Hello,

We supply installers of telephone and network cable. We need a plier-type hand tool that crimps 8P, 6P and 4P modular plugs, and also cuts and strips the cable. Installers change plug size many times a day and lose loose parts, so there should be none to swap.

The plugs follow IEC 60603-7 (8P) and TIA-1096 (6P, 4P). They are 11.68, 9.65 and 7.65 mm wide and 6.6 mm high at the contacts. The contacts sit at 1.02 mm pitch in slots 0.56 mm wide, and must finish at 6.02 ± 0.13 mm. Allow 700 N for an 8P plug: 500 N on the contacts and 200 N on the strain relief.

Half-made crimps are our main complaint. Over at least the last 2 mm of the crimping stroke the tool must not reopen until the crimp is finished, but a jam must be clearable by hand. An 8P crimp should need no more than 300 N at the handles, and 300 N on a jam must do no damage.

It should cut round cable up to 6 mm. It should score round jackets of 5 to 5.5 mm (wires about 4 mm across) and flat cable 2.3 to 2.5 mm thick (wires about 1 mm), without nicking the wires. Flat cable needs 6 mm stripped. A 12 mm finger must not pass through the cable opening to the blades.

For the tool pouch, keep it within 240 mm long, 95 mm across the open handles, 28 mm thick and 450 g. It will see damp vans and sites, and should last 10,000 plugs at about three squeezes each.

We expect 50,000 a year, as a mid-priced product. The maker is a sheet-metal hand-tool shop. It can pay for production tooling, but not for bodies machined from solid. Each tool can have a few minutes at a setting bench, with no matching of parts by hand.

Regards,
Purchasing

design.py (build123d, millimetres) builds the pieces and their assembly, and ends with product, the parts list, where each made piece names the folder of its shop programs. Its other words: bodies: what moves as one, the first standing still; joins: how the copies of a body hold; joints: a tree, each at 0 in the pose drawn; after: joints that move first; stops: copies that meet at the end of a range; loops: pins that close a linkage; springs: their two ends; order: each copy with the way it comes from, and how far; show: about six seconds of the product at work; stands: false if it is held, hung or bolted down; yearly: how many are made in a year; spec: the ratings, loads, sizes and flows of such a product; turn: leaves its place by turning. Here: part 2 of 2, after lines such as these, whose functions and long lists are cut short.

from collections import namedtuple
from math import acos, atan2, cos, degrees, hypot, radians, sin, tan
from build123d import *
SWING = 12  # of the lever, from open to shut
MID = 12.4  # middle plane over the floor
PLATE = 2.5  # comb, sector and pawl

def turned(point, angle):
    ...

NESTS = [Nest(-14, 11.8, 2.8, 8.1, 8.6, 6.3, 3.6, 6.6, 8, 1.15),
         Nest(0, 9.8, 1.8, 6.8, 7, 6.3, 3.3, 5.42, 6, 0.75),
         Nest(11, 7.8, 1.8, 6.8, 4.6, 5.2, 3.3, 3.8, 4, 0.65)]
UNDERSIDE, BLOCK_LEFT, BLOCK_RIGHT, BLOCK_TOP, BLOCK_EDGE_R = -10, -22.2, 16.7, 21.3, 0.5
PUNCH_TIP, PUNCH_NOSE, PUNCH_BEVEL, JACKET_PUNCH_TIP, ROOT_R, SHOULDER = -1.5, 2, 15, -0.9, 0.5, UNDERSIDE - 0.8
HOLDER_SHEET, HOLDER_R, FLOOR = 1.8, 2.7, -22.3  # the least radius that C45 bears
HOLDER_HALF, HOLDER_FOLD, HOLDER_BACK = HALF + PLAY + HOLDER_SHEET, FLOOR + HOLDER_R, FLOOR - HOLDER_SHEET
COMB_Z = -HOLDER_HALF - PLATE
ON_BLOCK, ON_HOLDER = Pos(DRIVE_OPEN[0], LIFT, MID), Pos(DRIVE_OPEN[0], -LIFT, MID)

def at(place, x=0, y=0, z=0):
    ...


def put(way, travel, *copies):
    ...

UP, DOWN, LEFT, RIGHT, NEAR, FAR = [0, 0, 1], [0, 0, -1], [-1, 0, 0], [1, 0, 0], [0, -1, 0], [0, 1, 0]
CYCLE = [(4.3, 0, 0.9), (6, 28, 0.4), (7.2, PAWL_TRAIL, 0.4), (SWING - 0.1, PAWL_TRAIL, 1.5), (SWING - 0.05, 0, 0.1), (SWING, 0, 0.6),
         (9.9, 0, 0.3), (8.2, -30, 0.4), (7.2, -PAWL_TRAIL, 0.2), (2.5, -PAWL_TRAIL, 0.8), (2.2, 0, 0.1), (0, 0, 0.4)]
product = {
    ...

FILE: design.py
    "order": [
        {"group": "punches", "steps": [{"put": ["Punch holder-1"]}, *put(FAR, 25, "Punch plate-1"), *put(DOWN, 15, "Contact comb-1")]},
        {"group": "pawl", "steps": [{"put": ["Pawl-1"]}, *put(LEFT, 20, "Pawl spring-1")]},
        {"group": "lever", "steps": [{"put": ["Lever-1"]}, *put(FAR, 25, "Sector-1"), *put(UP, 20, "Rivet-3", "Rivet-4", "Rivet-5")]},
        {"put": ["Frame-1"]}, *put(NEAR, 40, "Inner guard-1"), *put(UP, 20, "Rivet-6", "Rivet-7"),
        *put(NEAR, 25, "@pawl"), *put(UP, 20, "Stud-1"),
        {"put": ["@lever"], "turn": {"at": [85, 15, MID], "axis": UP, "angle": 14}, "from": RIGHT, "travel": 220},
        *put(UP, 25, "Pivot pin-1"), *put(LEFT, 15, "Pivot clip-1"),
        *put(RIGHT, 50, "Die block-1"), *put(NEAR, 50, "@punches"), *put(UP, 25, "Jaw pin-1"), *put(NEAR, 25, "Pin clip-1"), *put(UP, 20, "Drive pin-1"),
        *put(LEFT, 60, "Return spring-1"), *put(UP, 20, "Rivet-1", "Rivet-2"),
        *put(UP, 15, "Cutter blade-1", "Blade screw-1", "Blade screw-2", "Stripper blade-1", "Guard-1", "Sleeve-1", "Sleeve-2", "Guard screw-1", "Guard screw-2"),
        *put(list(turned(LEFT, -SWING / 2)), 100, "Grip-1"), *put(list(turned(LEFT, SWING / 2)), 100, "Grip-2"),
    ],
    "show": [{"move": {"squeeze": lever, "pawl": pawl}, "seconds": seconds, "steady": True} for lever, pawl, seconds in CYCLE],
    "stands": False,  # held in the hand
    "spec": {"size": [210, 80, 25], "grams": 350, "work": [{"drive": "squeeze", "by": "hand", "out": "crimp", "travel": 7, "newtons": 700}],
             "loads": [{"joint": "squeeze", "newtons": 300},
                       {"on": "Contact comb-1", "newtons": 500, "way": NEAR, "at": at(ON_HOLDER, NESTS[0].x, UNDERSIDE, COMB_Z + PLATE / 2)},
                       {"on": "Punch holder-1", "newtons": 200, "way": NEAR, "at": at(ON_HOLDER, NESTS[0].x, JACKET_PUNCH_TIP, HOLDER_HALF - HOLDER_SHEET / 2)}]},
}
